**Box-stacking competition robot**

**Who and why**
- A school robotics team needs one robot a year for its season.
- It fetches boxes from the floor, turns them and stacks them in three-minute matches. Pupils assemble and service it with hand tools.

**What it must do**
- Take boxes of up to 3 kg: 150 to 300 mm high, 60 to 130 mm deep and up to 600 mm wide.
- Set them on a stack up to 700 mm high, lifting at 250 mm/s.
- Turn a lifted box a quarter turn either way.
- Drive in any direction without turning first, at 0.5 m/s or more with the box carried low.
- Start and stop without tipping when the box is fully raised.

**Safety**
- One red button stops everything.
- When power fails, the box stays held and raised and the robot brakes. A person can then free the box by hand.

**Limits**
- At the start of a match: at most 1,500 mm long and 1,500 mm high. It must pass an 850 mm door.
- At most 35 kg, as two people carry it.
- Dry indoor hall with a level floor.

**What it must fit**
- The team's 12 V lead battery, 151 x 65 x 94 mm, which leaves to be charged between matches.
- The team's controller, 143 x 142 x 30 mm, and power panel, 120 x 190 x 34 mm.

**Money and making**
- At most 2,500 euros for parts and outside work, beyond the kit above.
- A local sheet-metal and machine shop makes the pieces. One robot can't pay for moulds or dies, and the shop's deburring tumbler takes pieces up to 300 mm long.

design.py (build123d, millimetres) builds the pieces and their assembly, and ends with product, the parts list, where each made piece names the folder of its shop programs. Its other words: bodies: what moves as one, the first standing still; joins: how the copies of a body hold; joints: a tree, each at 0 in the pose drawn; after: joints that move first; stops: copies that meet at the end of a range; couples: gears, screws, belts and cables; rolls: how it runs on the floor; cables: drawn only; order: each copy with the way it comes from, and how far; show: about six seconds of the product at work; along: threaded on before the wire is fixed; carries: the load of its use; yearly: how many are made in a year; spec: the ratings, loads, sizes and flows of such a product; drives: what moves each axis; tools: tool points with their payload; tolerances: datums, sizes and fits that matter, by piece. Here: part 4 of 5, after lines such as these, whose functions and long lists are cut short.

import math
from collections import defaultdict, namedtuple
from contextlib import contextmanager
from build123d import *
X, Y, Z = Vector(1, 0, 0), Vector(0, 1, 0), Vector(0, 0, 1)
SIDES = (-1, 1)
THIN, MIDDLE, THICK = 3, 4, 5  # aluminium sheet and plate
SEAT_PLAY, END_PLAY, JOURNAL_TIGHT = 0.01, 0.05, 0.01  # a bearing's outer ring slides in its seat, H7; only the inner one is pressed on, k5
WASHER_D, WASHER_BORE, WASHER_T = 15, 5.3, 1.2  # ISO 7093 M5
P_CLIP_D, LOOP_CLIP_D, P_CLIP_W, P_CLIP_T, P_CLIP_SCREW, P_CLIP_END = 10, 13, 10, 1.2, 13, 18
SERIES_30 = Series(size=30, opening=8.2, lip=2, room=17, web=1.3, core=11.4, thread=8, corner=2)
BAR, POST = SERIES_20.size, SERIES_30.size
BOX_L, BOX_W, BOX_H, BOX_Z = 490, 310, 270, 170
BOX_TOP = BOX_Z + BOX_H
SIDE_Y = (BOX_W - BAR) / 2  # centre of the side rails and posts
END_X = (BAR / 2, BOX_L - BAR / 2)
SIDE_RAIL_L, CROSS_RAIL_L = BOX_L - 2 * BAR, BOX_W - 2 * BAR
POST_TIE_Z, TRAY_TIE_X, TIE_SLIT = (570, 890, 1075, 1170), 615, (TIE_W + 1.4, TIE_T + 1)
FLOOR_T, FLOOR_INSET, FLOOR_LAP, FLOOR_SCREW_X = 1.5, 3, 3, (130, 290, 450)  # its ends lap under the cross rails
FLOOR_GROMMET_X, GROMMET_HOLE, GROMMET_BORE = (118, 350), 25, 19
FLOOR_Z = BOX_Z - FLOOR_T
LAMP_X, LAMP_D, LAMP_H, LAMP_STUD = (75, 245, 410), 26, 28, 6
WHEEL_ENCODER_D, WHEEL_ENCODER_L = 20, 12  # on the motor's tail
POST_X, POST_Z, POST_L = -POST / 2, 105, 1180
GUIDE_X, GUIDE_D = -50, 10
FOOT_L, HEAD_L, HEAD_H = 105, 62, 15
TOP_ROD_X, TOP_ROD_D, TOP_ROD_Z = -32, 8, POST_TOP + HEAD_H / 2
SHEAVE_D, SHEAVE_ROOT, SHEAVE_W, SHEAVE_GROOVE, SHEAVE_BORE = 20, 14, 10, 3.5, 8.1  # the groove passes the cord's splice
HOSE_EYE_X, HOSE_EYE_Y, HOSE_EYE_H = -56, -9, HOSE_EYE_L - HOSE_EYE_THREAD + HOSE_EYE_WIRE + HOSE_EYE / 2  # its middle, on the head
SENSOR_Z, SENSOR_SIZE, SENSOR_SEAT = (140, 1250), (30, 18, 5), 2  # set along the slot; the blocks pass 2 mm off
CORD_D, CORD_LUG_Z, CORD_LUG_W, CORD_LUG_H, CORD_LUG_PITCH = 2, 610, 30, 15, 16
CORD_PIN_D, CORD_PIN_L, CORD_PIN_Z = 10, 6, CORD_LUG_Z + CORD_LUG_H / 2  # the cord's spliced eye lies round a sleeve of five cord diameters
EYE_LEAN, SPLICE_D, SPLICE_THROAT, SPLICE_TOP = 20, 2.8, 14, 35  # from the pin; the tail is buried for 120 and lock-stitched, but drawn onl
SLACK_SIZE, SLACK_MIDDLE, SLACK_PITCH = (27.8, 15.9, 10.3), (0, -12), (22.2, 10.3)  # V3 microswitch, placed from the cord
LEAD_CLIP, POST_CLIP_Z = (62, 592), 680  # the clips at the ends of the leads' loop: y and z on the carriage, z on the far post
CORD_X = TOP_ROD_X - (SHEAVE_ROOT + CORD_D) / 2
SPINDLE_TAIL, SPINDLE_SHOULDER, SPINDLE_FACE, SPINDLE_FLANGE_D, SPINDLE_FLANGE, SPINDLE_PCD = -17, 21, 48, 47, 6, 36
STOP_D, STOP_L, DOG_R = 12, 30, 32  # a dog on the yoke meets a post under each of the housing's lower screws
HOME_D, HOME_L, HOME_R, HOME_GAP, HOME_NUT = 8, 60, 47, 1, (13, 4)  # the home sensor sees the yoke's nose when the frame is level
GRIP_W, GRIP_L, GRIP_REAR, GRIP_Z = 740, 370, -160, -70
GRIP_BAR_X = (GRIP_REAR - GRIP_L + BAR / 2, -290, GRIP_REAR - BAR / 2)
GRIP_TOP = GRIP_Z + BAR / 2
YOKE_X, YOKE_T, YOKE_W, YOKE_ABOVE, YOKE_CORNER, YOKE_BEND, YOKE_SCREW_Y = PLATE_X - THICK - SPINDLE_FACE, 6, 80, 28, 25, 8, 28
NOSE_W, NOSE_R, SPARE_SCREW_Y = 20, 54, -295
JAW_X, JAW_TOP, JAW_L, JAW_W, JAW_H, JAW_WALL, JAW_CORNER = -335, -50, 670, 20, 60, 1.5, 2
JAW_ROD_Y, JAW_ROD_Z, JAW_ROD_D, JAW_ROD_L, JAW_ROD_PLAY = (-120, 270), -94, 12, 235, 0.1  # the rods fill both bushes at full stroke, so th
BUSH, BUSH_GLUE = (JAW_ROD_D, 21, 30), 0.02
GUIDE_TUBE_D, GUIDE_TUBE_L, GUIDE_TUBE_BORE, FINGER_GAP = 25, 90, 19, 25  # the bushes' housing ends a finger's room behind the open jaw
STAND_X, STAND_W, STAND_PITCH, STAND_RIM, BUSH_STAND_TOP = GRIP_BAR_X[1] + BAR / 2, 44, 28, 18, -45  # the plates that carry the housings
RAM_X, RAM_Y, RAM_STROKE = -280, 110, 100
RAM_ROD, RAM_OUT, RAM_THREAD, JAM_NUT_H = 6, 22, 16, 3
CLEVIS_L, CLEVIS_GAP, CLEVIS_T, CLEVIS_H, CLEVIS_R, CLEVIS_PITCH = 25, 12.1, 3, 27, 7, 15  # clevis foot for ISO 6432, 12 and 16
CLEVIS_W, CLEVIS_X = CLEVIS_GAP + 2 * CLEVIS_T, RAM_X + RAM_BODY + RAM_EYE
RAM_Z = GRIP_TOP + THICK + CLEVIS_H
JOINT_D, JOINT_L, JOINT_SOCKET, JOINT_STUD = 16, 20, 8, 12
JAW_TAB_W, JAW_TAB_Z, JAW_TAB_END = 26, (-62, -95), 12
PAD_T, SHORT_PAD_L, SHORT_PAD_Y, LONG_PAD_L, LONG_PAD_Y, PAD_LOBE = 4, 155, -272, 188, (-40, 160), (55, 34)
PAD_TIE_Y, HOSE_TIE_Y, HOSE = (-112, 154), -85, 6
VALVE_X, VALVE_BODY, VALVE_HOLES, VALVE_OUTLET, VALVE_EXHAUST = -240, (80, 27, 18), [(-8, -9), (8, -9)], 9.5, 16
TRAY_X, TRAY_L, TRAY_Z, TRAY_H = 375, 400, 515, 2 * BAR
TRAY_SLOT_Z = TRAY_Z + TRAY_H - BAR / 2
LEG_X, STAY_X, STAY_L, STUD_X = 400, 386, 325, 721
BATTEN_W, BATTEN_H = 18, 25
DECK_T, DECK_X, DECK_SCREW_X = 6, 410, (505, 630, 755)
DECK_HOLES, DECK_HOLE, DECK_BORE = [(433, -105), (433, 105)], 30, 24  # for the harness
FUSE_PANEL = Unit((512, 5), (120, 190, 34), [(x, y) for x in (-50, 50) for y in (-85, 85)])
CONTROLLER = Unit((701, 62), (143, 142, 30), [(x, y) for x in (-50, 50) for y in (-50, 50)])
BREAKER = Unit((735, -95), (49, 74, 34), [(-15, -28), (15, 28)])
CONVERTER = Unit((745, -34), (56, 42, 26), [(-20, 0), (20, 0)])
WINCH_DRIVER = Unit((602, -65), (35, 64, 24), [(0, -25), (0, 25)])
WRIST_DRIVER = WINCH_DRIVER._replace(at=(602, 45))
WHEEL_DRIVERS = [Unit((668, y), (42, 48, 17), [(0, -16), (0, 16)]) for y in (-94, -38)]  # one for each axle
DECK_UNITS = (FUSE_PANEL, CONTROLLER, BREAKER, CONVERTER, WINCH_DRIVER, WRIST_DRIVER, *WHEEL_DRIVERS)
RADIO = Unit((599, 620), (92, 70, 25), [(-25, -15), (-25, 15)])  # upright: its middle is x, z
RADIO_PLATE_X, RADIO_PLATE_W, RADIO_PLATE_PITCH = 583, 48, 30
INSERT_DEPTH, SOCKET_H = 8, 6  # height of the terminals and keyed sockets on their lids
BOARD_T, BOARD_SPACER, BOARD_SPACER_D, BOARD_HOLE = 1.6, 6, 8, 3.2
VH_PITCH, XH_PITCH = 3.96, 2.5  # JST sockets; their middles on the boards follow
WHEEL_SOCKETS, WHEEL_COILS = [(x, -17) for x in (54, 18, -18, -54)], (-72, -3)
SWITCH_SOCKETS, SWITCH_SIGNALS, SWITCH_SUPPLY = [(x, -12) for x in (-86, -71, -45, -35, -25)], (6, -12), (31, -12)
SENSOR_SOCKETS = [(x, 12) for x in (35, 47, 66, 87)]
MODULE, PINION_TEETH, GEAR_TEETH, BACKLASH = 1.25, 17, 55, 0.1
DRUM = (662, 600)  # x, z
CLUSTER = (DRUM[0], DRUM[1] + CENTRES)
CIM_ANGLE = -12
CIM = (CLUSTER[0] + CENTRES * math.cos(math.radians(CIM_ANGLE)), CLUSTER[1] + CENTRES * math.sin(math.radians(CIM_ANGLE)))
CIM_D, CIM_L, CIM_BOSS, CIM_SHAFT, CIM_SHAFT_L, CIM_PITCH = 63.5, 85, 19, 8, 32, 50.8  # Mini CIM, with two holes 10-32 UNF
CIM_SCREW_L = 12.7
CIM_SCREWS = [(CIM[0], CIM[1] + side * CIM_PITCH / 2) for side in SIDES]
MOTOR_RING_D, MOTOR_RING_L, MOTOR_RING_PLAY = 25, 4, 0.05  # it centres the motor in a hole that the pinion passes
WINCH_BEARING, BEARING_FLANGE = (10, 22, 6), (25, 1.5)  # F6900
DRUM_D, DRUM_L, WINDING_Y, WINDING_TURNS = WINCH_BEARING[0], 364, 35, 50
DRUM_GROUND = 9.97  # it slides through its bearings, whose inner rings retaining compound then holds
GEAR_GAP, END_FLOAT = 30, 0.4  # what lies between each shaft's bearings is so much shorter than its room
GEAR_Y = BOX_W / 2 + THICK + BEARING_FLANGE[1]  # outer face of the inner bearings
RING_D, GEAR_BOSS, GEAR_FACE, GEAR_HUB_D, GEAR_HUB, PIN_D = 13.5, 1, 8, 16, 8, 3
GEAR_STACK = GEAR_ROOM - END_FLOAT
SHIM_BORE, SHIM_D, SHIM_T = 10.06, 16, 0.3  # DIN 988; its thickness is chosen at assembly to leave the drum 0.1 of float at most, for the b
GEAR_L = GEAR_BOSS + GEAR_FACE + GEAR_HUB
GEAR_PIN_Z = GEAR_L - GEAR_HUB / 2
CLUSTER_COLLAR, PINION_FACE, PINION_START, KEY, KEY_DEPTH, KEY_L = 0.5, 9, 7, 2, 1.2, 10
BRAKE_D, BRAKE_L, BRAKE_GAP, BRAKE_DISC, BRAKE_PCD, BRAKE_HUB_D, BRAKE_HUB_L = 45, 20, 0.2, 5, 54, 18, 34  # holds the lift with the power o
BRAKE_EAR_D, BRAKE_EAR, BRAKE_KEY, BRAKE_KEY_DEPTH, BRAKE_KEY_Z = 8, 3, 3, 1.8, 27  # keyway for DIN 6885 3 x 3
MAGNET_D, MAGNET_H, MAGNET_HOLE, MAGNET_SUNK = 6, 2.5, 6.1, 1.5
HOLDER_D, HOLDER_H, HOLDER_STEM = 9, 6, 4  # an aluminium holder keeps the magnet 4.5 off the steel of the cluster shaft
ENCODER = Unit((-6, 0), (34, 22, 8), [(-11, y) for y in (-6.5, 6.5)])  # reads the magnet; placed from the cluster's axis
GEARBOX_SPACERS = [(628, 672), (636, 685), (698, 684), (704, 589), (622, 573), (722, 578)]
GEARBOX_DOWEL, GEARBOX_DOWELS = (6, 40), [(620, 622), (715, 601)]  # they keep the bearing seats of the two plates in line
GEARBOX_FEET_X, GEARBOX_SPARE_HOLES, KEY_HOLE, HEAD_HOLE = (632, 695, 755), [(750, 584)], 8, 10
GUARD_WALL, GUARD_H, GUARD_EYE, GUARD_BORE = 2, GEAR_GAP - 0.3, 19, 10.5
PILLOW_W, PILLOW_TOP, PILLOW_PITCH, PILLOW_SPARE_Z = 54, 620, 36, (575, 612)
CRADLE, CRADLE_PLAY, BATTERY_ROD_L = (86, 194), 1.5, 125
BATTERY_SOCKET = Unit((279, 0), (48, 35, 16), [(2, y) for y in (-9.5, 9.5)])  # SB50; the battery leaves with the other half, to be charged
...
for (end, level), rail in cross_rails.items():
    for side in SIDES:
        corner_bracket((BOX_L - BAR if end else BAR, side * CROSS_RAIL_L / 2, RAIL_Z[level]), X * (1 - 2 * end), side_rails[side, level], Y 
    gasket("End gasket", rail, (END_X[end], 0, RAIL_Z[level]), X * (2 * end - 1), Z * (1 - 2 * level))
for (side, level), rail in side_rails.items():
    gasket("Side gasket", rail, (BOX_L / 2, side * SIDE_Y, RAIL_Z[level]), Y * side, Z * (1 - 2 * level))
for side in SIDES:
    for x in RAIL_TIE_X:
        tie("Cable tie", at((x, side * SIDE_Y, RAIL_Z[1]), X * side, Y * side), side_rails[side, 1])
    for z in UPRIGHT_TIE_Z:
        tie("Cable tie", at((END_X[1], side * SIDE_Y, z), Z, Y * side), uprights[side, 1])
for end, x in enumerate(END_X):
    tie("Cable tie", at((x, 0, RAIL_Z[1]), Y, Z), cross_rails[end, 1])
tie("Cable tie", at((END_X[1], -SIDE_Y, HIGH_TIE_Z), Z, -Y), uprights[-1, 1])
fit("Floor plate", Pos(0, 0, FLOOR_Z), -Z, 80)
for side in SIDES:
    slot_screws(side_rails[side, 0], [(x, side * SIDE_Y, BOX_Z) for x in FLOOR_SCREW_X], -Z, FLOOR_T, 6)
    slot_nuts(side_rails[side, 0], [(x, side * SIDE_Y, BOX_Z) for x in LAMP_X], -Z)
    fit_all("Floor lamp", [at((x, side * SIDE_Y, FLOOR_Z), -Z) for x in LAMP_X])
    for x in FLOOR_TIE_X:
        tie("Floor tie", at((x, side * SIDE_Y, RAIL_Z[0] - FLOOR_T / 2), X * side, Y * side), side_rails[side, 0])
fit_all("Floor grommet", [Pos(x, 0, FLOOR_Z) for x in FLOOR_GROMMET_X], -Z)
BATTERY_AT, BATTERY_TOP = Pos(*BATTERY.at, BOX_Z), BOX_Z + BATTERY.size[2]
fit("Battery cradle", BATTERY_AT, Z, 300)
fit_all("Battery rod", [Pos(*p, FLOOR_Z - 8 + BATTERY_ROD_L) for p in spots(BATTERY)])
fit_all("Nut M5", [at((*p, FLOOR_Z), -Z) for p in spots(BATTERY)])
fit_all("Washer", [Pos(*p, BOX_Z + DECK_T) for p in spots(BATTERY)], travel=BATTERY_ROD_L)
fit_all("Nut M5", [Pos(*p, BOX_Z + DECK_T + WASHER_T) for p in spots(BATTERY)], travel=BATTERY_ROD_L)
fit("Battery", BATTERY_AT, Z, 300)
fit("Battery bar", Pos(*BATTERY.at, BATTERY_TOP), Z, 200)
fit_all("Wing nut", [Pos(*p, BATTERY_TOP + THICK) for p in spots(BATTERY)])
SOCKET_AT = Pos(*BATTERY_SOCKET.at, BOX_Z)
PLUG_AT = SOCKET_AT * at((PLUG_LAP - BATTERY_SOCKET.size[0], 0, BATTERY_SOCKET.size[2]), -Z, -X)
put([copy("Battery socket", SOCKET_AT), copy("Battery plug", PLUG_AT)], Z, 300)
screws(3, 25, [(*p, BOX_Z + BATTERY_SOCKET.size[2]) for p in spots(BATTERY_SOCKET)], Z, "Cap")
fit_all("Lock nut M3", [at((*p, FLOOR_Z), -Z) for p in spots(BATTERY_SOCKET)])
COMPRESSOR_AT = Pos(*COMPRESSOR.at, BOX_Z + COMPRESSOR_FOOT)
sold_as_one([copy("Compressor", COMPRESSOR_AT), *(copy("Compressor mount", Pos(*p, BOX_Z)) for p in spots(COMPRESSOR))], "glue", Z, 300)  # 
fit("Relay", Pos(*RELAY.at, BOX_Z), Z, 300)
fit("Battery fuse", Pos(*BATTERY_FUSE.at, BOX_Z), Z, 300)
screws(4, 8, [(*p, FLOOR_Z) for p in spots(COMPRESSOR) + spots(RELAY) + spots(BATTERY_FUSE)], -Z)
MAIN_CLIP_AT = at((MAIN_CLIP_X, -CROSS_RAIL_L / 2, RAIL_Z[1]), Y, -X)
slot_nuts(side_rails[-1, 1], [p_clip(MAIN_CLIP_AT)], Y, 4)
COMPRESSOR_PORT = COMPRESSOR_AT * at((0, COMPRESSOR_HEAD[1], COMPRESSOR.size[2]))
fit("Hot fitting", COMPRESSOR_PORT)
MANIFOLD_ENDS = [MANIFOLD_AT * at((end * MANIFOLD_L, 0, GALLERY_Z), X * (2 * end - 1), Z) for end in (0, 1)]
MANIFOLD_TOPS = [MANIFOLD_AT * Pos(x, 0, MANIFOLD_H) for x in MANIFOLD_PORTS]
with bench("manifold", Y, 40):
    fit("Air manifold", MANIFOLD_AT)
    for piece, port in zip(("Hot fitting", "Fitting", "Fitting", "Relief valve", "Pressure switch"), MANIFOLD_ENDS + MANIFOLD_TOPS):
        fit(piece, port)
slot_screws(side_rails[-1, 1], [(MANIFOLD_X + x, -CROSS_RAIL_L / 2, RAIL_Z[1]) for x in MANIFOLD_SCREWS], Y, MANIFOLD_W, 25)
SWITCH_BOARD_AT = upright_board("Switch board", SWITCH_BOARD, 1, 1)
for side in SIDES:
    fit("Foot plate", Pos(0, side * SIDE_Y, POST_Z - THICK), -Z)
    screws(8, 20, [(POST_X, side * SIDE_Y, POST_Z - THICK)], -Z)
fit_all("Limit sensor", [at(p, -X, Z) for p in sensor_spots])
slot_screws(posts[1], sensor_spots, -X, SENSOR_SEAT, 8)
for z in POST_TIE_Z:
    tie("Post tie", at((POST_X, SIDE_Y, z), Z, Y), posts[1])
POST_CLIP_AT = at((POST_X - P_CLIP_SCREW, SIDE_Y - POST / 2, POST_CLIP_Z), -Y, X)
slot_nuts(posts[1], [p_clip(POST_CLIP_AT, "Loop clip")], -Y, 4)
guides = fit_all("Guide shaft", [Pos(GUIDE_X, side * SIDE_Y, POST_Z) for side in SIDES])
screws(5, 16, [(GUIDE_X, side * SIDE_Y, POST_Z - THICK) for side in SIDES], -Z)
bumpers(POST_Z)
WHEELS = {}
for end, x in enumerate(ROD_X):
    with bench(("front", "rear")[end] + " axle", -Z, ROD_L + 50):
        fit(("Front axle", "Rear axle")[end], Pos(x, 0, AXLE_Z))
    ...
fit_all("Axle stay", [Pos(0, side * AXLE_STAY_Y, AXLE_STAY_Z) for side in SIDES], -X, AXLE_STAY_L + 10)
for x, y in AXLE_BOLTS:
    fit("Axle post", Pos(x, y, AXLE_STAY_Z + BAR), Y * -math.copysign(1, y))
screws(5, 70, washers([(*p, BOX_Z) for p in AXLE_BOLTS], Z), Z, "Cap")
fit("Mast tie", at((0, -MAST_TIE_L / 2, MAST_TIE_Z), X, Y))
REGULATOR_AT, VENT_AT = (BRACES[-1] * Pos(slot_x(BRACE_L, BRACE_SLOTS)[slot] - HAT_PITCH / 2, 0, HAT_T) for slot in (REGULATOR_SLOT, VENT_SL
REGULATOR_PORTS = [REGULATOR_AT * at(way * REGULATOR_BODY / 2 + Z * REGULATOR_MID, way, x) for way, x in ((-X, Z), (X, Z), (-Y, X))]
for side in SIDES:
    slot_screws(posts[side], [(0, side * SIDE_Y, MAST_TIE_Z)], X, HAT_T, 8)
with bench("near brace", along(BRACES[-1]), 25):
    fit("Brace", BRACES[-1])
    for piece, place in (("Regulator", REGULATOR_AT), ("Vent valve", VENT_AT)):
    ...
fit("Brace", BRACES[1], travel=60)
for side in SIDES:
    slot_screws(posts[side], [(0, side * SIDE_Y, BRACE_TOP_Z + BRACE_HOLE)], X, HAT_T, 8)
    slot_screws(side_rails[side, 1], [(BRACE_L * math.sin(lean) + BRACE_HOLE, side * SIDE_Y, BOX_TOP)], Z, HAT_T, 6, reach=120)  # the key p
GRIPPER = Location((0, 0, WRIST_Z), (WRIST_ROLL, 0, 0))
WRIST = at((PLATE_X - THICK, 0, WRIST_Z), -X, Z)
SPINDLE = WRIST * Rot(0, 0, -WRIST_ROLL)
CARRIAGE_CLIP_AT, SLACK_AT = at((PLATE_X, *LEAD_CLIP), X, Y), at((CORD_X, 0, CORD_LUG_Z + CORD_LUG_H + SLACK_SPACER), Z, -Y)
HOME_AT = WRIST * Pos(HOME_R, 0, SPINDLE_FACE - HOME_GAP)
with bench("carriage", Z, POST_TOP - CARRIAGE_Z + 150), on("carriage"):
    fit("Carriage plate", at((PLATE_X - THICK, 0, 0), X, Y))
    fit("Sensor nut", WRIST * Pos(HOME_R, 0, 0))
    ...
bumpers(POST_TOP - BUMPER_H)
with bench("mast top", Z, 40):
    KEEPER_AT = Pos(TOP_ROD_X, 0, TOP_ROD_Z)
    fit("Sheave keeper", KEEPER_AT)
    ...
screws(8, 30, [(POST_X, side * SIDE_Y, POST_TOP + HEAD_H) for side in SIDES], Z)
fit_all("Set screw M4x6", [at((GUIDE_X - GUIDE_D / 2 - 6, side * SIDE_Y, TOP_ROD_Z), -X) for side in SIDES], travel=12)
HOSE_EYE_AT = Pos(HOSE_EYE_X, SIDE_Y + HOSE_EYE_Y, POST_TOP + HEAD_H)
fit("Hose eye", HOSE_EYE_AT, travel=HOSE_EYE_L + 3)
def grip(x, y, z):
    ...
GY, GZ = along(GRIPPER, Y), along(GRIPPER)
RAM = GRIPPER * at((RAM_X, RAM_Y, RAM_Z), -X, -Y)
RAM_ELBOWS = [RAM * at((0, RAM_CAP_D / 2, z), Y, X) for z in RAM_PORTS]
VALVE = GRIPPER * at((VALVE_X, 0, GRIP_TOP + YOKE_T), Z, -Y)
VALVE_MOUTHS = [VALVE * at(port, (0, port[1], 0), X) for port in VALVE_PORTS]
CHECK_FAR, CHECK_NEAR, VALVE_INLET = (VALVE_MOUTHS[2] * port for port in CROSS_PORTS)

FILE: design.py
with bench("gripper", -X, 40), on("gripper"):
    grip_bars = [profile("Gripper bar", GRIPPER * at((x, -GRIP_BAR_L / 2, GRIP_Z), Y, X), GRIP_BAR_L, GZ) for x in GRIP_BAR_X]
    for side in SIDES:
        end_screws([grip(x, side * GRIP_BAR_L / 2, GRIP_Z) for x in GRIP_BAR_X], GY * side)
        fit("Gripper side", GRIPPER * at((GRIP_REAR - GRIP_L, side * (GRIP_W - BAR) / 2, GRIP_Z), X, Y), X, GRIP_L + 10)
    for piece, y in (("Short pad", SHORT_PAD_Y), *(("Long pad", y) for y in LONG_PAD_Y)):
        JOINS.append([fit(piece, GRIPPER * at((GRIP_BAR_X[0] + BAR / 2, y, GRIP_TOP), X, Y)), grip_bars[0], "glue"])
    for y in PAD_TIE_Y:
        tie("Black tie", GRIPPER * at((GRIP_BAR_X[0], y, GRIP_Z), Y, Z), grip_bars[0])
    spare = grip(GRIP_BAR_X[2], SPARE_SCREW_Y, GRIP_TOP)
    slot_nuts(grip_bars[2], [spare], GZ, 4)
    fit("Black screw", at(*washers([spare], GZ, "Small washer"), GZ), travel=10)
    tie("Hose tie", GRIPPER * at((GRIP_BAR_X[1], HOSE_TIE_Y, GRIP_Z + HOSE / 2), -Y, X), grip_bars[1])
    for y in JAW_ROD_Y:
        fit("Bush stand", GRIPPER * at((STAND_X, y, 0), X, Y))
        slot_screws(grip_bars[1], [grip(STAND_X, y + side * STAND_PITCH / 2, GRIP_Z) for side in SIDES], X, THICK, 10)
        tube = GRIPPER * at((JAW_X + FINGER_GAP, y, JAW_ROD_Z), X, Y)
        with bench(f"jaw guide {y:+}", X, BUSH_FLANGE_Z + 5):
            housing = fit("Bush housing", tube)
            for z, way in ((END_PLAY, -X), (GUIDE_TUBE_L - END_PLAY - BUSH[2], X)):
                JOINS.append([fit("Jaw bush", tube * Pos(0, 0, z), way, BUSH[2] + 5), housing, "glue"])
        screws(4, 10, [point(tube, *hole.at) for hole in BUSH_HOUSING_HOLES], X, "Cap")
    fit("Cylinder stand", GRIPPER * Pos(0, RAM_Y, GRIP_TOP))
    for bar, x in zip(grip_bars[1:], GRIP_BAR_X[1:]):
        slot_screws(bar, [grip(x, RAM_Y, GRIP_TOP)], GZ, THICK, 10)
    fit("Clevis foot", GRIPPER * Pos(CLEVIS_X, RAM_Y, GRIP_TOP + THICK))
    screws(5, 8, [grip(hole.at[0], RAM_Y, GRIP_TOP + THICK + CLEVIS_T) for hole in CYLINDER_STAND_HOLES], GZ, reach=CLEVIS_H)
    put([copy("Cylinder", RAM), copy("Cylinder rod", RAM, "jaw")], GZ, 30)
    pivot = GRIPPER * at((CLEVIS_X, RAM_Y - CLEVIS_W / 2, RAM_Z), Y, Z)
    clevis_pin = fit("Clevis pin", pivot, -GY)
    JOINS.append([fit("Clevis ring", pivot * Pos(0, 0, CLEVIS_GROOVE_Z), GZ, 10), clevis_pin, "snap"])
    for elbow in RAM_ELBOWS:
        fit("Throttle", elbow, travel=12)
    with on("jaw"):
        coupling = RAM_X - JAW_X - MIDDLE - JOINT_L
        fit("Jam nut", RAM * Pos(0, 0, coupling - JAM_NUT_H))
        fit("Floating joint", RAM * Pos(0, 0, coupling))
        with bench("jaw", -X, 30):
            jaw = fit("Jaw", GRIPPER)
            fit("Jaw tab", GRIPPER * at((JAW_X, RAM_Y, 0), X, Y))
            fit_all("Button screw M4x12", [GRIPPER * at((JAW_X - JAW_WALL, RAM_Y, z), -X) for z in JAW_TAB_Z], travel=JAW_W + 14)
            fit_all("Lock nut M4", [GRIPPER * at((JAW_X + MIDDLE, RAM_Y, z), X) for z in JAW_TAB_Z])
            JOINS.append([fit("Jaw pad", GRIPPER * at((JAW_X - JAW_W - PAD_T, 0, 0), X, Y), -X), jaw, "glue"])
        fit("Lock nut M6", GRIPPER * at((JAW_X, RAM_Y, RAM_Z), -X))
        fit_all("Jaw rod", [GRIPPER * at((JAW_X - JAW_W + JAW_WALL, y, JAW_ROD_Z), X) for y in JAW_ROD_Y], travel=JAW_ROD_L)
        screws(6, 12, [grip(JAW_X - JAW_W, y, JAW_ROD_Z) for y in JAW_ROD_Y], -X)
    fit("Wrist yoke", GRIPPER)
    dog = fit("Stop spacer", GRIPPER * at((YOKE_X, 0, DOG_R), X))
    screws(6, 45, [grip(YOKE_X + STOP_L, 0, DOG_R)], X)
    fit("Lock nut M6", GRIPPER * at((YOKE_X - YOKE_T, 0, DOG_R), -X))
    for bar, x in zip(grip_bars[1:], GRIP_BAR_X[1:]):
        washers([grip(x, side * YOKE_SCREW_Y, GRIP_TOP + YOKE_T) for side in SIDES], GZ)
        slot_screws(bar, [grip(x, side * YOKE_SCREW_Y, GRIP_TOP) for side in SIDES], GZ, YOKE_T + WASHER_T, 12)
    with bench("valve", GZ, 40):
        put([copy("Valve", VALVE), copy("Valve coil", VALVE), copy("Valve coil", VALVE * at((0, 0, VALVE_BODY[2]), -Z, -X))], GZ, 30)
        for piece, mouth in zip(("Run tee", "Run tee", "Air cross", "Silencer", "Silencer")[::-1], VALVE_MOUTHS[::-1]):
            fit(piece, mouth, travel=12)
        for piece, mouth in (("Check valve", CHECK_FAR), ("Check valve", CHECK_NEAR), ("Elbow", VALVE_INLET)):
            fit(piece, mouth, travel=12)
    screws(3, 22, [point(VALVE, x, y, VALVE_BODY[2]) for x, y in VALVE_HOLES], GZ, "Cap")
with on("gripper"):
    screws(5, 12, [point(SPINDLE, *hole.at[:2], SPINDLE_FACE + YOKE_T) for hole in SPINDLE_HOLES], -X)

# Tray, with the electrics and the winch
legs, tray_rails = {}, {}
for side in SIDES:
    legs[side] = profile("Tray leg", at((LEG_X, side * SIDE_Y, BOX_TOP), Z, X), LEG_L, Z)
    corner_bracket((LEG_X + BAR / 2, side * SIDE_Y, BOX_TOP), X, side_rails[side, 1], Z, legs[side])
DECK_Z, FAR = TRAY_Z - DECK_T, BOX_W / 2
MOTOR_PLATE_Y = FAR + THICK + GEAR_GAP
CIM_FACE = MOTOR_PLATE_Y + THICK
rotor_turn = math.radians(CIM_ANGLE - (90 - CIM_ANGLE) * GEAR_TEETH / PINION_TEETH)  # so that its teeth lie in the cluster gear's gaps
ROTOR_X = Vector(math.cos(rotor_turn), 0, math.sin(rotor_turn))
CIM_AT, ROTOR = (at((CIM[0], CIM_FACE, CIM[1]), -Y, x) for x in (Z, ROTOR_X))


def on_shaft(axis, y, way=Y):
    return at((axis[0], y, axis[1]), way, Z)


def pinned_gear(place):
    gear = fit("Winch gear", place, Y, 60)
    JOINS.append([fit("Spring pin", place * at((-GEAR_HUB_D / 2, 0, GEAR_PIN_Z), X), travel=20), gear, "press"])
    return gear


end_screws([(x, side * SIDE_Y, TRAY_Z) for x in (LEG_X, END_X[1]) for side in SIDES], Z)
with bench("tray", X, BOX_L - TRAY_X + 10):
    fit("Tray stay", at((STAY_X, STAY_L / 2, TRAY_SLOT_Z), Y))
    for side in SIDES:
        inside = at((STAY_X, side * (SIDE_Y - BAR / 2), TRAY_SLOT_Z), Y * -side)
        fit("Nut M5", inside * Pos(0, 0, WASHER_T), Y * side, 40)
        fit("Washer", inside, Y * side, 40)
        tray_rails[side] = profile("Tray rail", at((TRAY_X, side * SIDE_Y, TRAY_Z + TRAY_H / 2), X, Y), TRAY_L, Y * side, 40)
        fit("Lock nut M5", at(*washers([(STAY_X, side * FAR, TRAY_SLOT_Z)], Y * side), Y * side))
    fit("Tray batten", Pos(TRAY_X + TRAY_L, 0, TRAY_Z), X)
    screws(5, 30, washers([(TRAY_X + TRAY_L + BATTEN_W, side * SIDE_Y, TRAY_Z + BAR / 2) for side in SIDES], X), X)
    fit("Tray deck", Pos(0, 0, DECK_Z), -Z)
    for side in SIDES:
        washers([(x, side * SIDE_Y, DECK_Z) for x in DECK_SCREW_X], -Z)
        slot_screws(tray_rails[side], [(x, side * SIDE_Y, TRAY_Z) for x in DECK_SCREW_X], -Z, DECK_T + WASHER_T, 12)
    fit_all("Deck grommet", [Pos(*p, DECK_Z) for p in DECK_HOLES], -Z)
    tie("Tray tie", at((TRAY_TIE_X, -SIDE_Y, DECK_Z + (TRAY_H + DECK_T) / 2), X, -Y), tray_rails[-1])
    stud = Vector(STUD_X, -SIDE_Y, TRAY_Z + TRAY_H)
    fit("Nut M5", Pos(stud))
    slot_screws(tray_rails[-1], [stud], Z, 15, 20)

    fit("Bearing plate", upright_plate(THICK - CROSS_RAIL_L / 2), Y)  # its screws are tightened last, when the drum has lined it up
    slot_screws(tray_rails[-1], [(DRUM[0] + side * PILLOW_PITCH / 2, -CROSS_RAIL_L / 2, TRAY_SLOT_Z) for side in SIDES], Y, THICK, 10)
    drum_rings = [bearing("Winch bearing", on_shaft(DRUM, THICK + BEARING_FLANGE[1] - CROSS_RAIL_L / 2, -Y), Y, 12, "base", "drum")]

    PANEL_AT, CONTROLLER_AT, BREAKER_AT = (Pos(*unit.at, TRAY_Z) for unit in (FUSE_PANEL, CONTROLLER, BREAKER))
    panel_parts = [copy("Fuse panel", PANEL_AT), *(copy("Panel terminals", PANEL_AT * Pos(side * TERMINAL_X, 10, PANEL_BASE)) for side in SIDES)]
    sold_as_one(panel_parts + [copy("Branch breaker", PANEL_AT * Pos(*p, FUSE_PANEL.size[2])) for p in BRANCH_BREAKERS], "solder", Z, 60)  # the breakers plug in and pull out by hand
    put([copy("Main breaker", BREAKER_AT), copy("Stop button", BREAKER_AT)], Z, 60)
    for piece, unit in (("Controller", CONTROLLER), ("Converter", CONVERTER), ("Speed controller", WINCH_DRIVER), ("Speed controller", WRIST_DRIVER)):
        fit(piece, Pos(*unit.at, TRAY_Z), travel=60)
    fit_all("Wheel driver", [Pos(*unit.at, TRAY_Z) for unit in WHEEL_DRIVERS], travel=60)
    screws(4, 12, washers([(*p, DECK_Z) for unit in DECK_UNITS for p in spots(unit)], -Z, "Small washer"), -Z)

    gearbox = fit("Gearbox plate", upright_plate(FAR + THICK), Y)
    slot_screws(tray_rails[1], [(x, FAR, TRAY_SLOT_Z) for x in GEARBOX_FEET_X], Y, THICK, 10)
    JOINS.extend([pin, gearbox, "press"] for pin in fit_all("Gearbox dowel", [on_shaft(p, FAR) for p in GEARBOX_DOWELS]))
    drum_rings.append(bearing("Winch bearing", on_shaft(DRUM, GEAR_Y, -Y), Y, 12, "base", "drum"))
    near_ring = bearing("Winch bearing", on_shaft(CLUSTER, GEAR_Y, -Y), Y, 12, "base", "cluster")  # backed through the plate when its shaft is pressed in
    with bench("drum", Y, DRUM_L), on("drum"):
        drum = fit("Winch shaft", on_shaft(DRUM, GEAR_Y))
        pinned_gear(on_shaft(DRUM, GEAR_Y))
        fit("Drum shim", on_shaft(DRUM, GEAR_Y + GEAR_L), travel=60)
        JOINS.append([fit("Shaft sleeve", on_shaft(DRUM, GEAR_Y + GEAR_L + SHIM_T), travel=60), drum, "glue"])
    with bench("cluster", Y, 40), on("cluster"):
        cluster = fit("Cluster shaft", on_shaft(CLUSTER, GEAR_Y))
        JOINS.append([pinned_gear(on_shaft(CLUSTER, GEAR_Y + GEAR_STACK, -Y)), cluster, "press"])
        JOINS.extend([cluster, ring, "press"] for ring in (near_ring, bearing("Winch bearing", on_shaft(CLUSTER, GEAR_Y + GEAR_STACK), Y, 12, "base", "cluster")))
        holder = fit("Magnet holder", on_shaft(CLUSTER, GEAR_Y + CLUSTER_END))
        JOINS.extend([[holder, cluster, "glue"], [fit("Encoder magnet", on_shaft(CLUSTER, GEAR_Y + CLUSTER_END + HOLDER_H - MAGNET_SUNK)), holder, "glue"]])
    drum_rings.append(bearing("Winch bearing", on_shaft(DRUM, GEAR_Y + GEAR_STACK + SHIM_T), Y, 45, "base", "drum"))
    JOINS.extend([drum, ring, "glue"] for ring in drum_rings)
    fit_all("Gearbox spacer", [on_shaft(p, FAR + THICK) for p in GEARBOX_SPACERS])
    fit("Gear guard", upright_plate(FAR + THICK + GUARD_H), Y, 80)
    fit("Motor plate", upright_plate(CIM_FACE), Y, 45)
    screws(5, 40, [(x, FAR, z) for x, z in GEARBOX_SPACERS], -Y)

    # Brake, encoder and motor come off from outside, with the gearbox shut. The brake's air gap is set with the drum pushed to the near side.
    BRAKE_AT, ENCODER_AT = at((DRUM[0], CIM_FACE, DRUM[1]), Y, -X), at((CLUSTER[0], CIM_FACE + BOARD_SPACER, CLUSTER[1]), Y, X)
    with on("drum"):
        fit("Brake key", BRAKE_AT * at((0, DRUM_KEY_FLOOR, BRAKE_KEY_Z), Y, Z), travel=8)
    put([copy("Winch brake", BRAKE_AT), copy("Winch brake hub", BRAKE_AT, "drum")], Y, 40)
    screws(3, 8, [point(BRAKE_AT, *p, BRAKE_EAR) for p in BRAKE_SCREWS], Y, "Cap")
    with on("drum"):
        fit("Set screw M4x4", at(point(BRAKE_AT, DRUM_GROUND / 2 + 4, 0, BRAKE_SET_Z), -X), travel=10)
    fit_all("Board spacer", [ENCODER_AT * Pos(*p, -BOARD_SPACER) for p in spots(ENCODER)])
    fit("Lift encoder", ENCODER_AT)
    screws(3, 20, [point(ENCODER_AT, *p, ENCODER.size[2]) for p in spots(ENCODER)], Y)
    with bench("winch motor", Y, 45):
        motor, _ = put([copy("Winch motor", CIM_AT), copy("Winch motor shaft", ROTOR, "winch rotor")], Y, 40)
        JOINS.append([fit("Motor ring", CIM_AT * at((0, 0, MOTOR_RING_L), -Z, X), -Y, 40), motor, "glue"])
        with on("winch rotor"):
            fit("Key", ROTOR * at((CIM_SHAFT / 2 - KEY_DEPTH, 0, KEY_Z), X, Z), travel=8)
            fit("Motor pinion", ROTOR * Pos(0, 0, PINION_START))
            fit("Set screw M4x4", ROTOR * at((0, CIM_SHAFT / 2 + 4, PINION_START + PINION_HOLES[0].at[2]), Y), travel=10)
    fit_all("Motor screw", [at((x, MOTOR_PLATE_Y, z), -Y) for x, z in CIM_SCREWS], travel=CIM_SCREW_L + GEAR_GAP)
    winding = copy("Cord winding", on_shaft(DRUM, WINDING_Y), "drum")
    benches[-1].append({"put": [winding], "in_place": "wound"})
    JOINS.append([winding, drum, "linked"])

    fit("Radio plate", upright_plate(FAR + THIN), Y)
    slot_screws(tray_rails[1], [(RADIO_PLATE_X + side * RADIO_PLATE_PITCH / 2, FAR, TRAY_SLOT_Z) for side in SIDES], Y, THIN, 8)
    fit("Radio", at((RADIO.at[0], FAR, RADIO.at[1]), -Y, X))
    screws(4, 10, [(x, FAR + THIN, z) for x, z in spots(RADIO)], Y)

# Air tank, on the far leg and upright
clips = []
for x, bar in ((LEG_X, legs[1]), (END_X[1], uprights[1, 1])):
    clips.append(fit("Tank clip", at((x, TANK_Y, TANK_Z), X, -Z), Y))
    slot_screws(bar, [(x, FAR, TANK_Z)], Y, CLIP_FOOT, 10)

TANK_AT = at((TANK_X + TANK_L, TANK_Y, TANK_Z), -X)
tank = fit("Air tank", TANK_AT, X, 240)
ears = [Vector(x, TANK_Y, TANK_Z - CLIP_SCREW_X) for x in (LEG_X, END_X[1])]
screws(4, 20, [ear + Y * (CLIP_EAR_T + CLIP_SLIT / 2) for ear in ears], Y)
fit_all("Lock nut M4", [at(ear - Y * (CLIP_EAR_T + CLIP_SLIT / 2), -Y) for ear in ears], travel=12)
JOINS.extend([clip, tank, "clamp"] for clip in clips)


# ---------------------------------------------------------------- cord, hoses and wires

CABLES = []
RED, BLACK, WHITE, GREY, NAVY = "#b41e24 rubber", "black rubber", "white rubber", "#8c90a4 rubber", "#1c2c54 rubber"
BLUE, YELLOW, ORANGE, GREEN = "#2f8fe0 rubber", "#f0b020 rubber", "#f06a30 rubber", "#7aa838 rubber"
MAIN_LEAD, WINCH_LEAD, WIRE, THIN_WIRE, FINE_WIRE = 4.8, 4, 3, 2.2, 1.5  # the wires have 6, 4, 2.5, 1 and 0.25 mm2
WRIST_LEAD, CONTROL_LEAD, CARRIAGE_LEAD, VALVE_LEAD, SIGNAL_LEAD = 7, 6, 5.2, 4, 3  # sheathed: 2 x 1.5, 12 x 0.14, 8 x 0.14, 3 x 0.25, and up to 4 x 0.14 mm2


def run(*corners, body="base", bend=40):
    """Points and directions along straight legs, with the widest arc up to `bend` that fits at each corner."""
    corners = [Vector(corner) for corner in corners]
    legs = [b - a for a, b in zip(corners, corners[1:])]
    ways = [leg.normalized() for leg in legs]
    turns = [0, *(math.tan(math.radians(a.get_angle(b)) / 2) for a, b in zip(ways, ways[1:])), 0]
    fits = [leg.length / max(a + b, 1e-6) for leg, a, b in zip(legs, turns, turns[1:])]
    points = [(corners[0], ways[0])]
    for k in range(1, len(legs)):
        cut = min(bend, fits[k - 1], fits[k]) * turns[k]
        points += [(corners[k] - ways[k - 1] * cut, ways[k - 1]), (corners[k] + ways[k] * cut, ways[k])]
    points.append((corners[-1], ways[-1]))
    return [[body, xyz(p), xyz(way)] for (p, way), (following, _) in zip(points, points[1:] + [(Vector(), None)]) if (following - p).length > 0.5]


def cable(d, finish, *runs):
    """Between two runs it hangs free."""
    CABLES.append({"d": d, "finish": finish, "through": [p for points in runs for p in points]})


def wire(d, finish, *corners, **more):
    cable(d, finish, run(*corners, **more))


def over(place, z):
    return Vector(*tuple(place)[:2], z)


def jumper(d, finish, start, end, z, *via):
    """Up from one terminal, across at the height z, and down into the other."""
    wire(d, finish, start, over(start, z), *(over(p, z) for p in via), over(end, z), end)


def strand(k, d, *corners):
    """The k-th of up to nine wires that run side by side."""
    i, j = k % 3, k // 3
    return [Vector(corner) + Vector(i - 1, j - 1, (i + j) % 3 - 1) * (d + 0.1) for corner in corners]


def mouth(fitting, reach):
    """A hose's end in a straight fitting, and a corner so far out."""
    return point(fitting, 0, 0, FITTING_L - 2), point(fitting, 0, 0, FITTING_L + reach)


def elbow_mouth(elbow, reach):
    return point(elbow, ELBOW_REACH - 2, 0, ELBOW_HIGH), point(elbow, ELBOW_REACH + reach, 0, ELBOW_HIGH)


def panel_way(side, k):
    return point(PANEL_AT, side * (TERMINAL_X + 4), 10 + (k - (TERMINAL_WAYS - 1) / 2) * TERMINAL_PITCH, PANEL_BASE + TERMINAL_SIZE[2])


def top_of(unit, x, y, floor=TRAY_Z):
    return Vector(unit.at[0] + x, unit.at[1] + y, floor + unit.size[2] + SOCKET_H)


def controller_plug(y):
    return point(CONTROLLER_AT, 7 - CONTROLLER.size[0] / 2, y, CONTROLLER.size[2] - 2)


def wheel_pad(socket, reach, dx=0):
    return [point(WHEEL_BOARD_AT, socket[0] + dx, socket[1], BOARD_T + z) for z in (0, reach)]


def switch_pad(socket, reach, dx=0):
    return [point(SWITCH_BOARD_AT, socket[0] + dx, socket[1], BOARD_T + z) for z in (0, reach)]


NEAR_HOLE, FAR_HOLE = (Vector(*p, 0) for p in DECK_HOLES)
OUTER_SLOT = SIDE_Y + (POST - HOSE) / 2 - 0.2  # where hose and leads lie in the far post's slots
INNER_SLOT, SLOT_FLOOR = SIDE_Y - (POST - CARRIAGE_LEAD) / 2, SIDE_Y - (SERIES_30.core + VALVE_LEAD) / 2 - 0.1
REAR_SLOT, FRONT_SLOT = -WRIST_LEAD / 2 - 0.2, 5 - POST
BRAKE_SOCKET, VALVE_SOCKET, LAMP_SOCKET, RELAY_SOCKET, RUN_SOCKET = SWITCH_SOCKETS
UPPER_SOCKET, LOWER_SOCKET, CARRIAGE_SOCKET, ENCODER_SOCKET = SENSOR_SOCKETS
POLES = ((0, -1, RED), (1, 1, BLACK))  # way on the panel, side of the socket, colour

# Lift cord: from its spliced eye on the lug's pin, past the slack switch and over the sheave, to the first turn on the drum
sheave, drum_axis = Vector(TOP_ROD_X, 0, TOP_ROD_Z), Vector(DRUM[0], WINDING_Y + CORD_D / 2, DRUM[1])
sheave_r, drum_r, span = (SHEAVE_ROOT + CORD_D) / 2, (DRUM_D + CORD_D) / 2, drum_axis - sheave
slope = math.atan2(span.Z, span.X) + math.asin((drum_r - sheave_r) / math.hypot(span.X, span.Z))
cord_way, cord_side = Vector(math.cos(slope), 0, math.sin(slope)), Vector(-math.sin(slope), 0, math.cos(slope))
leaves, lands = sheave + cord_side * sheave_r, drum_axis + cord_side * drum_r
fleet = (lands - leaves).normalized()
cable(
    CORD_D,
    "#2a4fc0 plastic",
    [["carriage", [CORD_X, 0, CORD_PIN_Z + SPLICE_TOP], xyz(Z)]],
    [["base", xyz(p), xyz(way)] for p, way in ((sheave - X * sheave_r, Z), (sheave + (Z - X).normalized() * sheave_r, (Z + X).normalized()), (sheave + Z * sheave_r, X), (leaves, cord_way), (leaves + fleet * 30, fleet), (lands - fleet * 20, fleet))],
    [["drum", xyz(lands), xyz(fleet)]],
)

# Air: compressor, manifold and tank at 8 bar; regulator, vent valve, 5/3 valve and cylinder at 6 bar.
# The compressor's hot air goes to the manifold, which cools it, in 6 x 4 PTFE between metal fittings; the other hoses are 6 x 4 polyurethane.
wire(HOSE, GREY, *mouth(COMPRESSOR_PORT, 80), (40, -50, 455), *mouth(MANIFOLD_ENDS[0], 32)[::-1])
wire(HOSE, BLUE, *mouth(MANIFOLD_TOPS[0], 62), (125, -38, 405), (160, 105, 490), (335, 40, 422), (450, 70, 465), (600, 130, 465), point(TANK_AT, 0, 0, -60), point(TANK_AT, 0, 0, -6), bend=60)
wire(HOSE, YELLOW, *mouth(MANIFOLD_ENDS[1], 22), (245, -120, 370), (335, -100, 370), (320, -100, 560), (300, -105, 690), *mouth(REGULATOR_PORTS[0], 36)[::-1], bend=60)
wire(HOSE, YELLOW, *mouth(REGULATOR_PORTS[1], 8), point(VENT_AT, -34, 0, VENT_MID), point(VENT_AT, -24, 0, VENT_MID))
cable(  # tied into the far post's outer slot; the bow beside the post pays out through the eye on the mast head as the carriage goes down
    HOSE,
    BLUE,
    run(
        *(point(VENT_AT, x, 0, VENT_MID) for x in (24, 56)),
        *[(355, -60, 440), (240, 60, 400), (60, 90, 350), (70, 120, 480), (72, 180, 695), (POST_X, 185, 805), *((POST_X, OUTER_SLOT, z) for z in (850, 885, 895, 945))],
        *[(5, 260, 1010), (-2, 350, 1075), (-22, 355, 1195), (-50, 295, 1330), *(point(HOSE_EYE_AT, 0, y, HOSE_EYE_H) for y in (55, 5, -5, -55))],
        *[(-70, -35, 1320), (-110, -125, 1210), (-140, -140, 1115)],
        bend=150,
    ),
    run(grip(-300, -115, 120), grip(-300, -150, 55), *(grip(GRIP_BAR_X[1], y, GRIP_TOP + HOSE / 2) for y in (-165, HOSE_TIE_Y + 14)), *elbow_mouth(VALVE_INLET, 26)[::-1], body="gripper", bend=60),
)
# From the valve's two tees to the cylinder, and back through a check valve each to its inlet: so the vent valve empties both ends of the cylinder too
tee_runs = [mouth(tee * Pos(0, 0, TEE_BRANCH), 22) for tee in VALVE_MOUTHS[:2]]
wire(HOSE, BLUE, *tee_runs[0], grip(-172, 62, -8), *elbow_mouth(RAM_ELBOWS[0], 22)[::-1], body="gripper")
wire(HOSE, BLUE, *tee_runs[1], grip(-175, -9, 25), grip(-160, 45, 35), *elbow_mouth(RAM_ELBOWS[1], 28)[::-1], body="gripper")
for tee, check in zip(VALVE_MOUTHS, (CHECK_FAR, CHECK_NEAR)):
    branch, back_in = mouth(tee * at(Z * TEE_BRANCH, -Y), 26), mouth(check, 20)
    wire(HOSE, BLUE, *branch, back_in[1] + GZ * (FITTING_L + 26), *back_in[::-1], body="gripper")

# Main circuit: battery, plug, fuse, breaker, panel. Both leads leave the box through one clip, and the positive lead lies in the near rail's lower slot.
battery_plus, battery_minus = (point(BATTERY_AT, x, y, z + BATTERY_POST_H) for x, y, z in BATTERY_POSTS)
(plug_plus, plug_minus), (socket_plus, socket_minus) = ([[point(half, BATTERY_SOCKET.size[0] / 2 + reach, side * 8, BATTERY_SOCKET.size[2] / 2) for reach in (0, 18)] for side in SIDES] for half in (PLUG_AT, SOCKET_AT))
breaker_out, breaker_in = (point(BREAKER_AT, x, y, z + 16) for x, y, z in BREAKER_STUDS)
panel_minus, panel_plus = (point(PANEL_AT, x, y, z + 12) for x, y, z in PANEL_STUDS)
slot_y, slot_z = MAIN_LEAD / 2 + 0.1 - FAR, TRAY_Z + BAR / 2
fuse_in, fuse_out = (top_of(BATTERY_FUSE, side * FUSE_STUD, 0, BOX_Z) for side in SIDES)
clip_plus, clip_minus = (point(MAIN_CLIP_AT, side * MAIN_LEAD / 2, 0, clip_axis(P_CLIP_D)) for side in SIDES)
for colour, post, plug, z in ((RED, battery_plus, plug_plus, 305), (BLACK, battery_minus, plug_minus, 315)):
    wire(MAIN_LEAD, colour, post, over(post, z), over(plug[1], z), *plug[::-1])
wire(MAIN_LEAD, RED, *socket_plus, over(socket_plus[1], 235), (330, -113, 235), over(fuse_in, 235), fuse_in)
wire(MAIN_LEAD, NAVY, fuse_out, over(fuse_out, 260), over(clip_plus, 350), over(clip_plus, 475), (445, -172, 490), (500, -168, slot_z), (560, slot_y, slot_z), (690, slot_y, slot_z), (745, -170, slot_z), (750, -165, 590), over(breaker_in, 590), breaker_in)
jumper(MAIN_LEAD, RED, breaker_out, panel_plus, 580, (680, -112), (585, -115))
wire(MAIN_LEAD, BLACK, *socket_minus, over(socket_minus[1], 245), (330, -120, 245), over(clip_minus, 330), over(clip_minus, 450), over(NEAR_HOLE - X * 7, 490), over(NEAR_HOLE - X * 7, 575), over(panel_minus, 575), panel_minus)

for k, side, colour in POLES:
    # From the panel to the winch driver, wheel drivers, converter, wrist driver and controller
    jumper(WINCH_LEAD, colour, panel_way(1, k), top_of(WINCH_DRIVER, side * 9, DRIVER_TERMINALS), 568)
    for unit, way, z in zip(WHEEL_DRIVERS, (2, 8), (574, 578)):
        jumper(WIRE, colour, panel_way(1, way + k), top_of(unit, -WHEEL_ROW, side * WHEEL_TERMINAL_PITCH / 2), z, (630, -20 + 4 * side))
    jumper(THIN_WIRE, colour, panel_way(1, 4 + k), top_of(CONVERTER, -CONVERTER_SOCKET, side * 6), 562, (680, -12 + 2 * side))
    jumper(WIRE, colour, panel_way(1, 6 + k), top_of(WRIST_DRIVER, side * 9, -DRIVER_TERMINALS), 566)
    jumper(THIN_WIRE, colour, panel_way(1, 10 + k), controller_plug(-10 + 3 * side), 570)
    # Winch motor
    lead, start = point(CIM_AT, -20, side * 6, -CIM_L - 3), top_of(WINCH_DRIVER, side * 9, -DRIVER_TERMINALS)
    wire(WINCH_LEAD, colour, start, over(start, 585), *strand(4 * k, WINCH_LEAD, (575, 60, 585), (535, 125, 572), (535, 215, 572), (660, 320, 600)), lead + Y * 36, lead)
    # From the converter to the switch board
    start = top_of(CONVERTER, CONVERTER_SOCKET, 4 * k - 8)
    wire(THIN_WIRE, colour, start, over(start, 578), *strand(4 * k, THIN_WIRE, (640, 5, 582), (470, 60, 580), over(FAR_HOLE - Y * 6, 580), over(FAR_HOLE - Y * 6, 470), (370, 85, 430)), *switch_pad(SWITCH_SUPPLY, 36, side * VH_PITCH / 2)[::-1])

# Wheel motors: through the floor's grommets to the wheel board; from there, with their encoders' leads, up the near side clear of the battery and through the deck's near hole to their drivers
riser = FLOOR_GROMMET_X[1]
for n, (wheel, socket) in enumerate(zip(WHEELS.values(), WHEEL_SOCKETS)):
    grommet, driver, channel = FLOOR_GROMMET_X[n // 2], WHEEL_DRIVERS[n // 2], SIDES[n % 2]
    for k, side, colour in POLES:
        colour = colour if k else (WHITE, RED)[n % 2]
        motor_pad, driver_pad = wheel_pad(socket, 45, side * VH_PITCH / 2), wheel_pad(socket, 28, 3 * side * VH_PITCH / 2)
        tab = [point(wheel["face"], side * 12, 0, MOTOR_TAIL - z) for z in (6, 30)]
        wire(THIN_WIRE, colour, *tab, *strand(2 * n + k, THIN_WIRE, (grommet, 0, 70), (grommet, 0, 205), (grommet, -50, 205)), over(motor_pad[1], 205), *motor_pad[::-1])
        terminal = top_of(driver, -WHEEL_ROW, (2 * channel + side / 2) * WHEEL_TERMINAL_PITCH)
        loom = [(riser, -100, 340), (riser, -100, 400), over(NEAR_HOLE + X * 4, 440), over(NEAR_HOLE + X * 4, 556), (480, -122, 556), (610, -122, 556)]
        wire(THIN_WIRE, colour, *driver_pad, over(driver_pad[1], 260), *strand(2 * n + k, THIN_WIRE, *loom), over(terminal, 556), terminal)
    plug, hole = top_of(driver, WHEEL_ROW, channel * WHEEL_ENCODER_SOCKET), NEAR_HOLE + Vector(5 * SIDES[n // 2], 7 * channel)
    tail = [point(wheel["face"], 0, 0, MOTOR_TAIL - WHEEL_ENCODER_L - reach) for reach in (0, 16)]
    loom = strand(n, SIGNAL_LEAD, (riser - 10, -80, 275), (riser - 10, -80, 400))
    wire(SIGNAL_LEAD, GREY, *tail, *((grommet, 6.5 * channel, z) for z in (80, 220)), *loom, over(hole, 450), over(hole, 564), *strand(n, SIGNAL_LEAD, (485, -110, 566), (635, -110, 566)), over(plug, 564), plug)
wire(SIGNAL_LEAD, BLACK, *switch_pad(RUN_SOCKET, 45), (320, -60, 330), over(wheel_pad(WHEEL_COILS, 38)[1], 260), *wheel_pad(WHEEL_COILS, 38)[::-1])

# Compressor, through the relay; the relay's coil, through the pressure switch
relay_coil, relay_contact = ([top_of(RELAY, row * RELAY_SOCKET_PITCH / 2, side * 7, BOX_Z) for side in SIDES] for row in (1, -1))
pump_leads = [[point(COMPRESSOR_AT, side * 6, -COMPRESSOR.size[1] / 2 - reach, 28) for reach in (0, 28)] for side in SIDES]
switch_tabs = [point(MANIFOLD_TOPS[2], side * 4, 0, 34) for side in SIDES]
for (k, side, colour), end in zip(POLES, ([(200, -105, 300), over(relay_contact[1], 260), relay_contact[1]], [(120, -103, 208), *pump_leads[1][::-1]])):
    start, hole = panel_way(-1, k), NEAR_HOLE + Y * side * 8.5
    wire(WIRE, colour, start, over(start, 572), over(hole, 572), over(hole, 400), *end)
wire(WIRE, RED, relay_contact[0], over(relay_contact[0], 240), (110, -110, 235), (50, -125, 215), *pump_leads[0][::-1])
wire(FINE_WIRE, NAVY, *switch_pad(RELAY_SOCKET, 40, -XH_PITCH / 2), (190, -85, 470), over(switch_tabs[1], 512), switch_tabs[1])
wire(FINE_WIRE, NAVY, switch_tabs[0], over(switch_tabs[0], 505), (150, -80, 490), over(relay_coil[0], 280), relay_coil[0])
wire(FINE_WIRE, BLACK, *switch_pad(RELAY_SOCKET, 50, XH_PITCH / 2), over(relay_coil[1], 280), relay_coil[1])

# Winch brake, under the deck
coil = point(BRAKE_AT, 0, -BRAKE_D / 2, BRAKE_L / 2)
wire(VALVE_LEAD, BLACK, *switch_pad(BRAKE_SOCKET, 75), (440, 45, 420), (460, 45, 480), (630, 100, 480), over(coil, 480), coil)

# Floor lamps, one after the other, inside the axle posts
lamps = [Vector(x, side * (SIDE_Y - LAMP_D / 2), FLOOR_Z - 15) for x, side in ((LAMP_X[2], 1), *((x, -1) for x in LAMP_X[::-1]), *((x, 1) for x in LAMP_X[:2]))]
wire(SIGNAL_LEAD, WHITE, *switch_pad(LAMP_SOCKET, 45), (300, 60, 145), lamps[0] - Y * 62 + Z * 4, lamps[0] + Z * 4)
for a, b in zip(lamps, lamps[1:]):
    wire(SIGNAL_LEAD, WHITE, a, a - Y * math.copysign(55, a.Y), (a + b) * 0.5 - Vector(0, (a.Y + b.Y) / 4, 15), b - Y * math.copysign(55, b.Y) + Z * 4, b + Z * 4)

# Signals: radio, drivers, boards, lift encoder and limit sensors
radio_jack, ethernet = Vector(RADIO.at[0] - RADIO.size[0] / 2 - SOCKET_H, FAR - RADIO_MIDDLE, RADIO.at[1] + RADIO_JACK), point(CONTROLLER_AT, -CONTROLLER.size[0] / 2, 52, 12)
wire(5, ORANGE, radio_jack, radio_jack - X * 45, (435, 128, 575), (470, 100, 545), (520, 116, 535), ethernet - X * 30, ethernet)
radio_supply = Vector(RADIO.at[0] + RADIO_SUPPLY, FAR - RADIO_MIDDLE, RADIO.at[1] - RADIO.size[1] / 2 - SOCKET_H)
wire(SIGNAL_LEAD, BLUE, top_of(CONVERTER, CONVERTER_SOCKET, 6), over(top_of(CONVERTER, CONVERTER_SOCKET, 6), 565), (745, 100, 592), (785, 135, 595), (780, 120, 562), (640, 120, 562), over(radio_supply, 562), radio_supply)
jumper(SIGNAL_LEAD, YELLOW, controller_plug(-44), top_of(WINCH_DRIVER, 0, 0), 580)
jumper(SIGNAL_LEAD, GREEN, controller_plug(-24), top_of(WRIST_DRIVER, 0, 0), 562)
for unit, y, z in zip(WHEEL_DRIVERS, (-37, -31), (572, 568)):
    jumper(SIGNAL_LEAD, GREEN, controller_plug(y), top_of(unit, WHEEL_ROW, 0), z)
start, hole = controller_plug(36), FAR_HOLE + Y * 7
wire(CONTROL_LEAD, BLUE, start, over(start, 566), (520, 106, 564), (470, 122, 582), over(hole, 582), over(hole, 470), (370, 60, 405), *switch_pad(SWITCH_SIGNALS, 60)[::-1])
start, reader = top_of(WINCH_DRIVER, 0, DRIVER_ENCODER), point(ENCODER_AT, ENCODER.at[0] - ENCODER.size[0] / 2, 0, ENCODER.size[2] / 2)
wire(SIGNAL_LEAD, BLACK, start, over(start, 592), (565, 60, 592), (545, 110, 578), (545, 195, 575), (600, reader.Y, reader.Z), reader)
start, hole = top_of(WRIST_DRIVER, 0, DRIVER_ENCODER), FAR_HOLE - X * 7
wire(SIGNAL_LEAD, GREY, start, over(start, 582), over(hole, 582), over(hole, 470), *switch_pad(ENCODER_SOCKET, 45)[::-1])
lower_sensor = [(-POST - SENSOR_SIZE[2] / 2, y, SENSOR_Z[0] + 10) for y in (100, SIDE_Y - SENSOR_SIZE[1] / 2)]
upper_sensor = [(-POST - SENSOR_SIZE[2] / 2, SIDE_Y, SENSOR_Z[1] - SENSOR_SIZE[0] / 2 - reach) for reach in (12, 0)]
up_the_post = [(45, 95, 400), (40, 112, 462), (-POST - 2.5, 112, 462), (-POST - 2.5, SIDE_Y, 462), (-POST - 2.5, SIDE_Y, 485), (FRONT_SLOT, SIDE_Y, 510), (FRONT_SLOT, SIDE_Y, 1200)]
wire(SIGNAL_LEAD, BLUE, *switch_pad(UPPER_SOCKET, 40), (300, 60, 380), *up_the_post, *upper_sensor)
wire(SIGNAL_LEAD, BLUE, *switch_pad(LOWER_SOCKET, 48), (300, 75, 300), (170, 75, 210), (165, 75, 145), (10, 75, SENSOR_Z[0] + 10), *lower_sensor)


def looped(d, finish, offset, way_up, onward, *beyond):
    """Up the far post under its tie, over into the clip there, and in a hanging loop of 720 to the clip on the carriage."""
    fixed, moving = (point(clip, 0, 0, clip_axis(LOOP_CLIP_D)) + Vector(*offset) for clip in (POST_CLIP_AT, CARRIAGE_CLIP_AT))
    top, bottom = POST_CLIP_Z + 10 * d, 265 + 5 * d
    hanging = run(*way_up, over(way_up[-1], top), over(fixed, top), over(fixed, bottom), over(moving, bottom), over(moving, bottom + 60))
    cable(d, finish, hanging, run(over(moving, 545), over(moving, 635), *onward, body="carriage"), *beyond)


def worm_plug(up, across, back_by):
    """From the middle of the wrist motor's plug, in its half sizes."""
    high, wide, long = WORM_PLUG_SIZE
    return point(back * WRIST, WORM_PLUG[0] + up * high / 2, WORM_PLUG[1] + across * wide / 2, WORM_PLUG[2] + (1 - back_by) * long / 2)


# The carriage's three leads: wrist motor; its encoder, with the home sensor and the slack switch, whose tails join it at the motor's plug; valve coils
start, plug = top_of(WRIST_DRIVER, 0, DRIVER_TERMINALS), worm_plug(0, 1, 0.7)
way_up = [start, over(start, 588), over(FAR_HOLE + X * 7, 590), over(FAR_HOLE + X * 7, 460), (300, 45, 370), (60, 70, 390), (60, 110, 470), (22, SIDE_Y, 490), (REAR_SLOT, SIDE_Y, 535), (REAR_SLOT, SIDE_Y, 600), (22, SIDE_Y, 645), (22, 112, 695)]
looped(WRIST_LEAD, BLACK, (-3, 0), way_up, [(-30, 85, 630), plug + Y * 75, plug])
plug = worm_plug(1, 0, 0.6)
way_up = [*switch_pad(CARRIAGE_SOCKET, 62), (300, 52, 372), (50, 80, 390), (35, 105, 470), (POST_X, 112, 480), (POST_X, INNER_SLOT, 540), (POST_X, INNER_SLOT, 590), (POST_X, 112, 630), (14, 104, 680)]
looped(CARRIAGE_LEAD, GREY, (3.2, 1.6), way_up, [(-26, 30, 635), over(plug, 635), plug])
tail, plug = point(HOME_AT, 0, 0, -HOME_L), worm_plug(0, 0, -1)
wire(SIGNAL_LEAD, BLACK, tail, tail + X * 10, (tail.X + 10, plug.Y, plug.Z), plug, body="carriage")
tail, plug = point(SLACK_AT, SLACK_MIDDLE[0] + SLACK_SIZE[0] / 2, SLACK_MIDDLE[1], SLACK_SIZE[2] / 2), worm_plug(1, 0, -0.6)
wire(SIGNAL_LEAD, BLACK, tail, over(plug, tail.Z), plug, body="carriage")
gland = [point(VALVE, VALVE_BODY[0] / 2 + 46 + reach, 27.5, 9) for reach in (0, 30)]
way_up = [*switch_pad(VALVE_SOCKET, 55), (45, 95, 395), (40, 116, 455), (POST_X, 118, 460), (POST_X, SLOT_FLOOR, 500), (POST_X, SLOT_FLOOR, 620), (POST_X, 116, 655), (6, 100, 685)]
looped(VALVE_LEAD, BLACK, (2, -3.8), way_up, [(-110, 55, 645)], run(grip(-125, 0, 95), grip(-140, -70, 70), grip(-185, -95, 10), *gland[::-1], body="gripper"))  # slack from stop to stop
wire(SIGNAL_LEAD, BLACK, *(point(VALVE, side * (VALVE_BODY[0] / 2 + 25), 27.5, z) for side, z in ((1, 17), (1, 32), (-1, 32), (-1, 17))), body="gripper")  # on to the second coil


def placed(piece, shape):
    return [place * shape for place in PLACES[piece]]


if __name__ == "__main__":
    assembly = Compound(children=[
        *placed("Side rail", make_side_rail()),  # Side rail
        *placed("Side panel", make_side_panel()),  # Side panel
        *placed("Front upright", make_front_upright()),  # Front upright
        *placed("Rear upright", make_rear_upright()),  # Rear upright
        *placed("Post", make_post()),  # Post
        *placed("Cross rail", make_cross_rail()),  # Cross rail
        *placed("End panel", make_end_panel()),  # End panel
        *placed("Corner bracket", make_corner_bracket()),  # Corner bracket
        *placed("End gasket", make_panel_gasket(CROSS_RAIL_L)),  # End gasket
        *placed("Side gasket", make_panel_gasket(SIDE_RAIL_L)),  # Side gasket
        *placed("Cable tie", make_cable_tie(BAR, BAR)),  # Cable tie
        *placed("Floor plate", make_floor_plate()),  # Floor plate
        *placed("Floor lamp", make_floor_lamp()),  # Floor lamp
        *placed("Floor tie", make_cable_tie(BAR, BAR + FLOOR_T)),  # Floor tie
        *placed("Floor grommet", make_grommet(GROMMET_HOLE, GROMMET_BORE, FLOOR_T)),  # Floor grommet
        *placed("Battery cradle", make_battery_cradle()),  # Battery cradle

        *placed("Battery rod", make_threaded_rod(5, BATTERY_ROD_L)),  # Battery rod
        *placed("Battery", make_battery()),  # Battery
        *placed("Battery bar", make_battery_bar()),  # Battery bar
        *placed("Wing nut", make_wing_nut()),  # Wing nut
        *placed("Battery socket", make_battery_plug()),  # Battery socket
        *placed("Battery plug", make_battery_plug()),  # Battery plug
        *placed("Compressor", make_compressor()),  # Compressor
        *placed("Compressor mount", make_compressor_mount()),  # Compressor mount
        *placed("Relay", make_relay()),  # Relay
        *placed("Battery fuse", make_battery_fuse()),  # Battery fuse
        *placed("P-clip", make_p_clip(P_CLIP_D)),  # P-clip
        *placed("Loop clip", make_p_clip(LOOP_CLIP_D)),  # Loop clip
        *placed("Hot fitting", make_fitting()),  # Hot fitting
        *placed("Fitting", make_fitting()),  # Fitting
        *placed("Air manifold", make_air_manifold()),  # Air manifold
        *placed("Relief valve", make_relief_valve()),  # Relief valve
        *placed("Pressure switch", make_pressure_switch()),  # Pressure switch
        *placed("Board spacer", make_ring(BOARD_HOLE, BOARD_SPACER_D, BOARD_SPACER)),  # Board spacer
        *placed("Switch board", make_switch_board()),  # Switch board
        *placed("Foot plate", make_foot_plate()),  # Foot plate
        *placed("Limit sensor", make_limit_sensor()),  # Limit sensor
        *placed("Post tie", make_cable_tie(POST, POST)),  # Post tie
        *placed("Guide shaft", make_ground_shaft(GUIDE_D, POST_L + HEAD_H, 5)),  # Guide shaft
        *placed("Bumper", make_bumper()),  # Bumper
        *placed("Front axle", make_front_axle()),  # Front axle
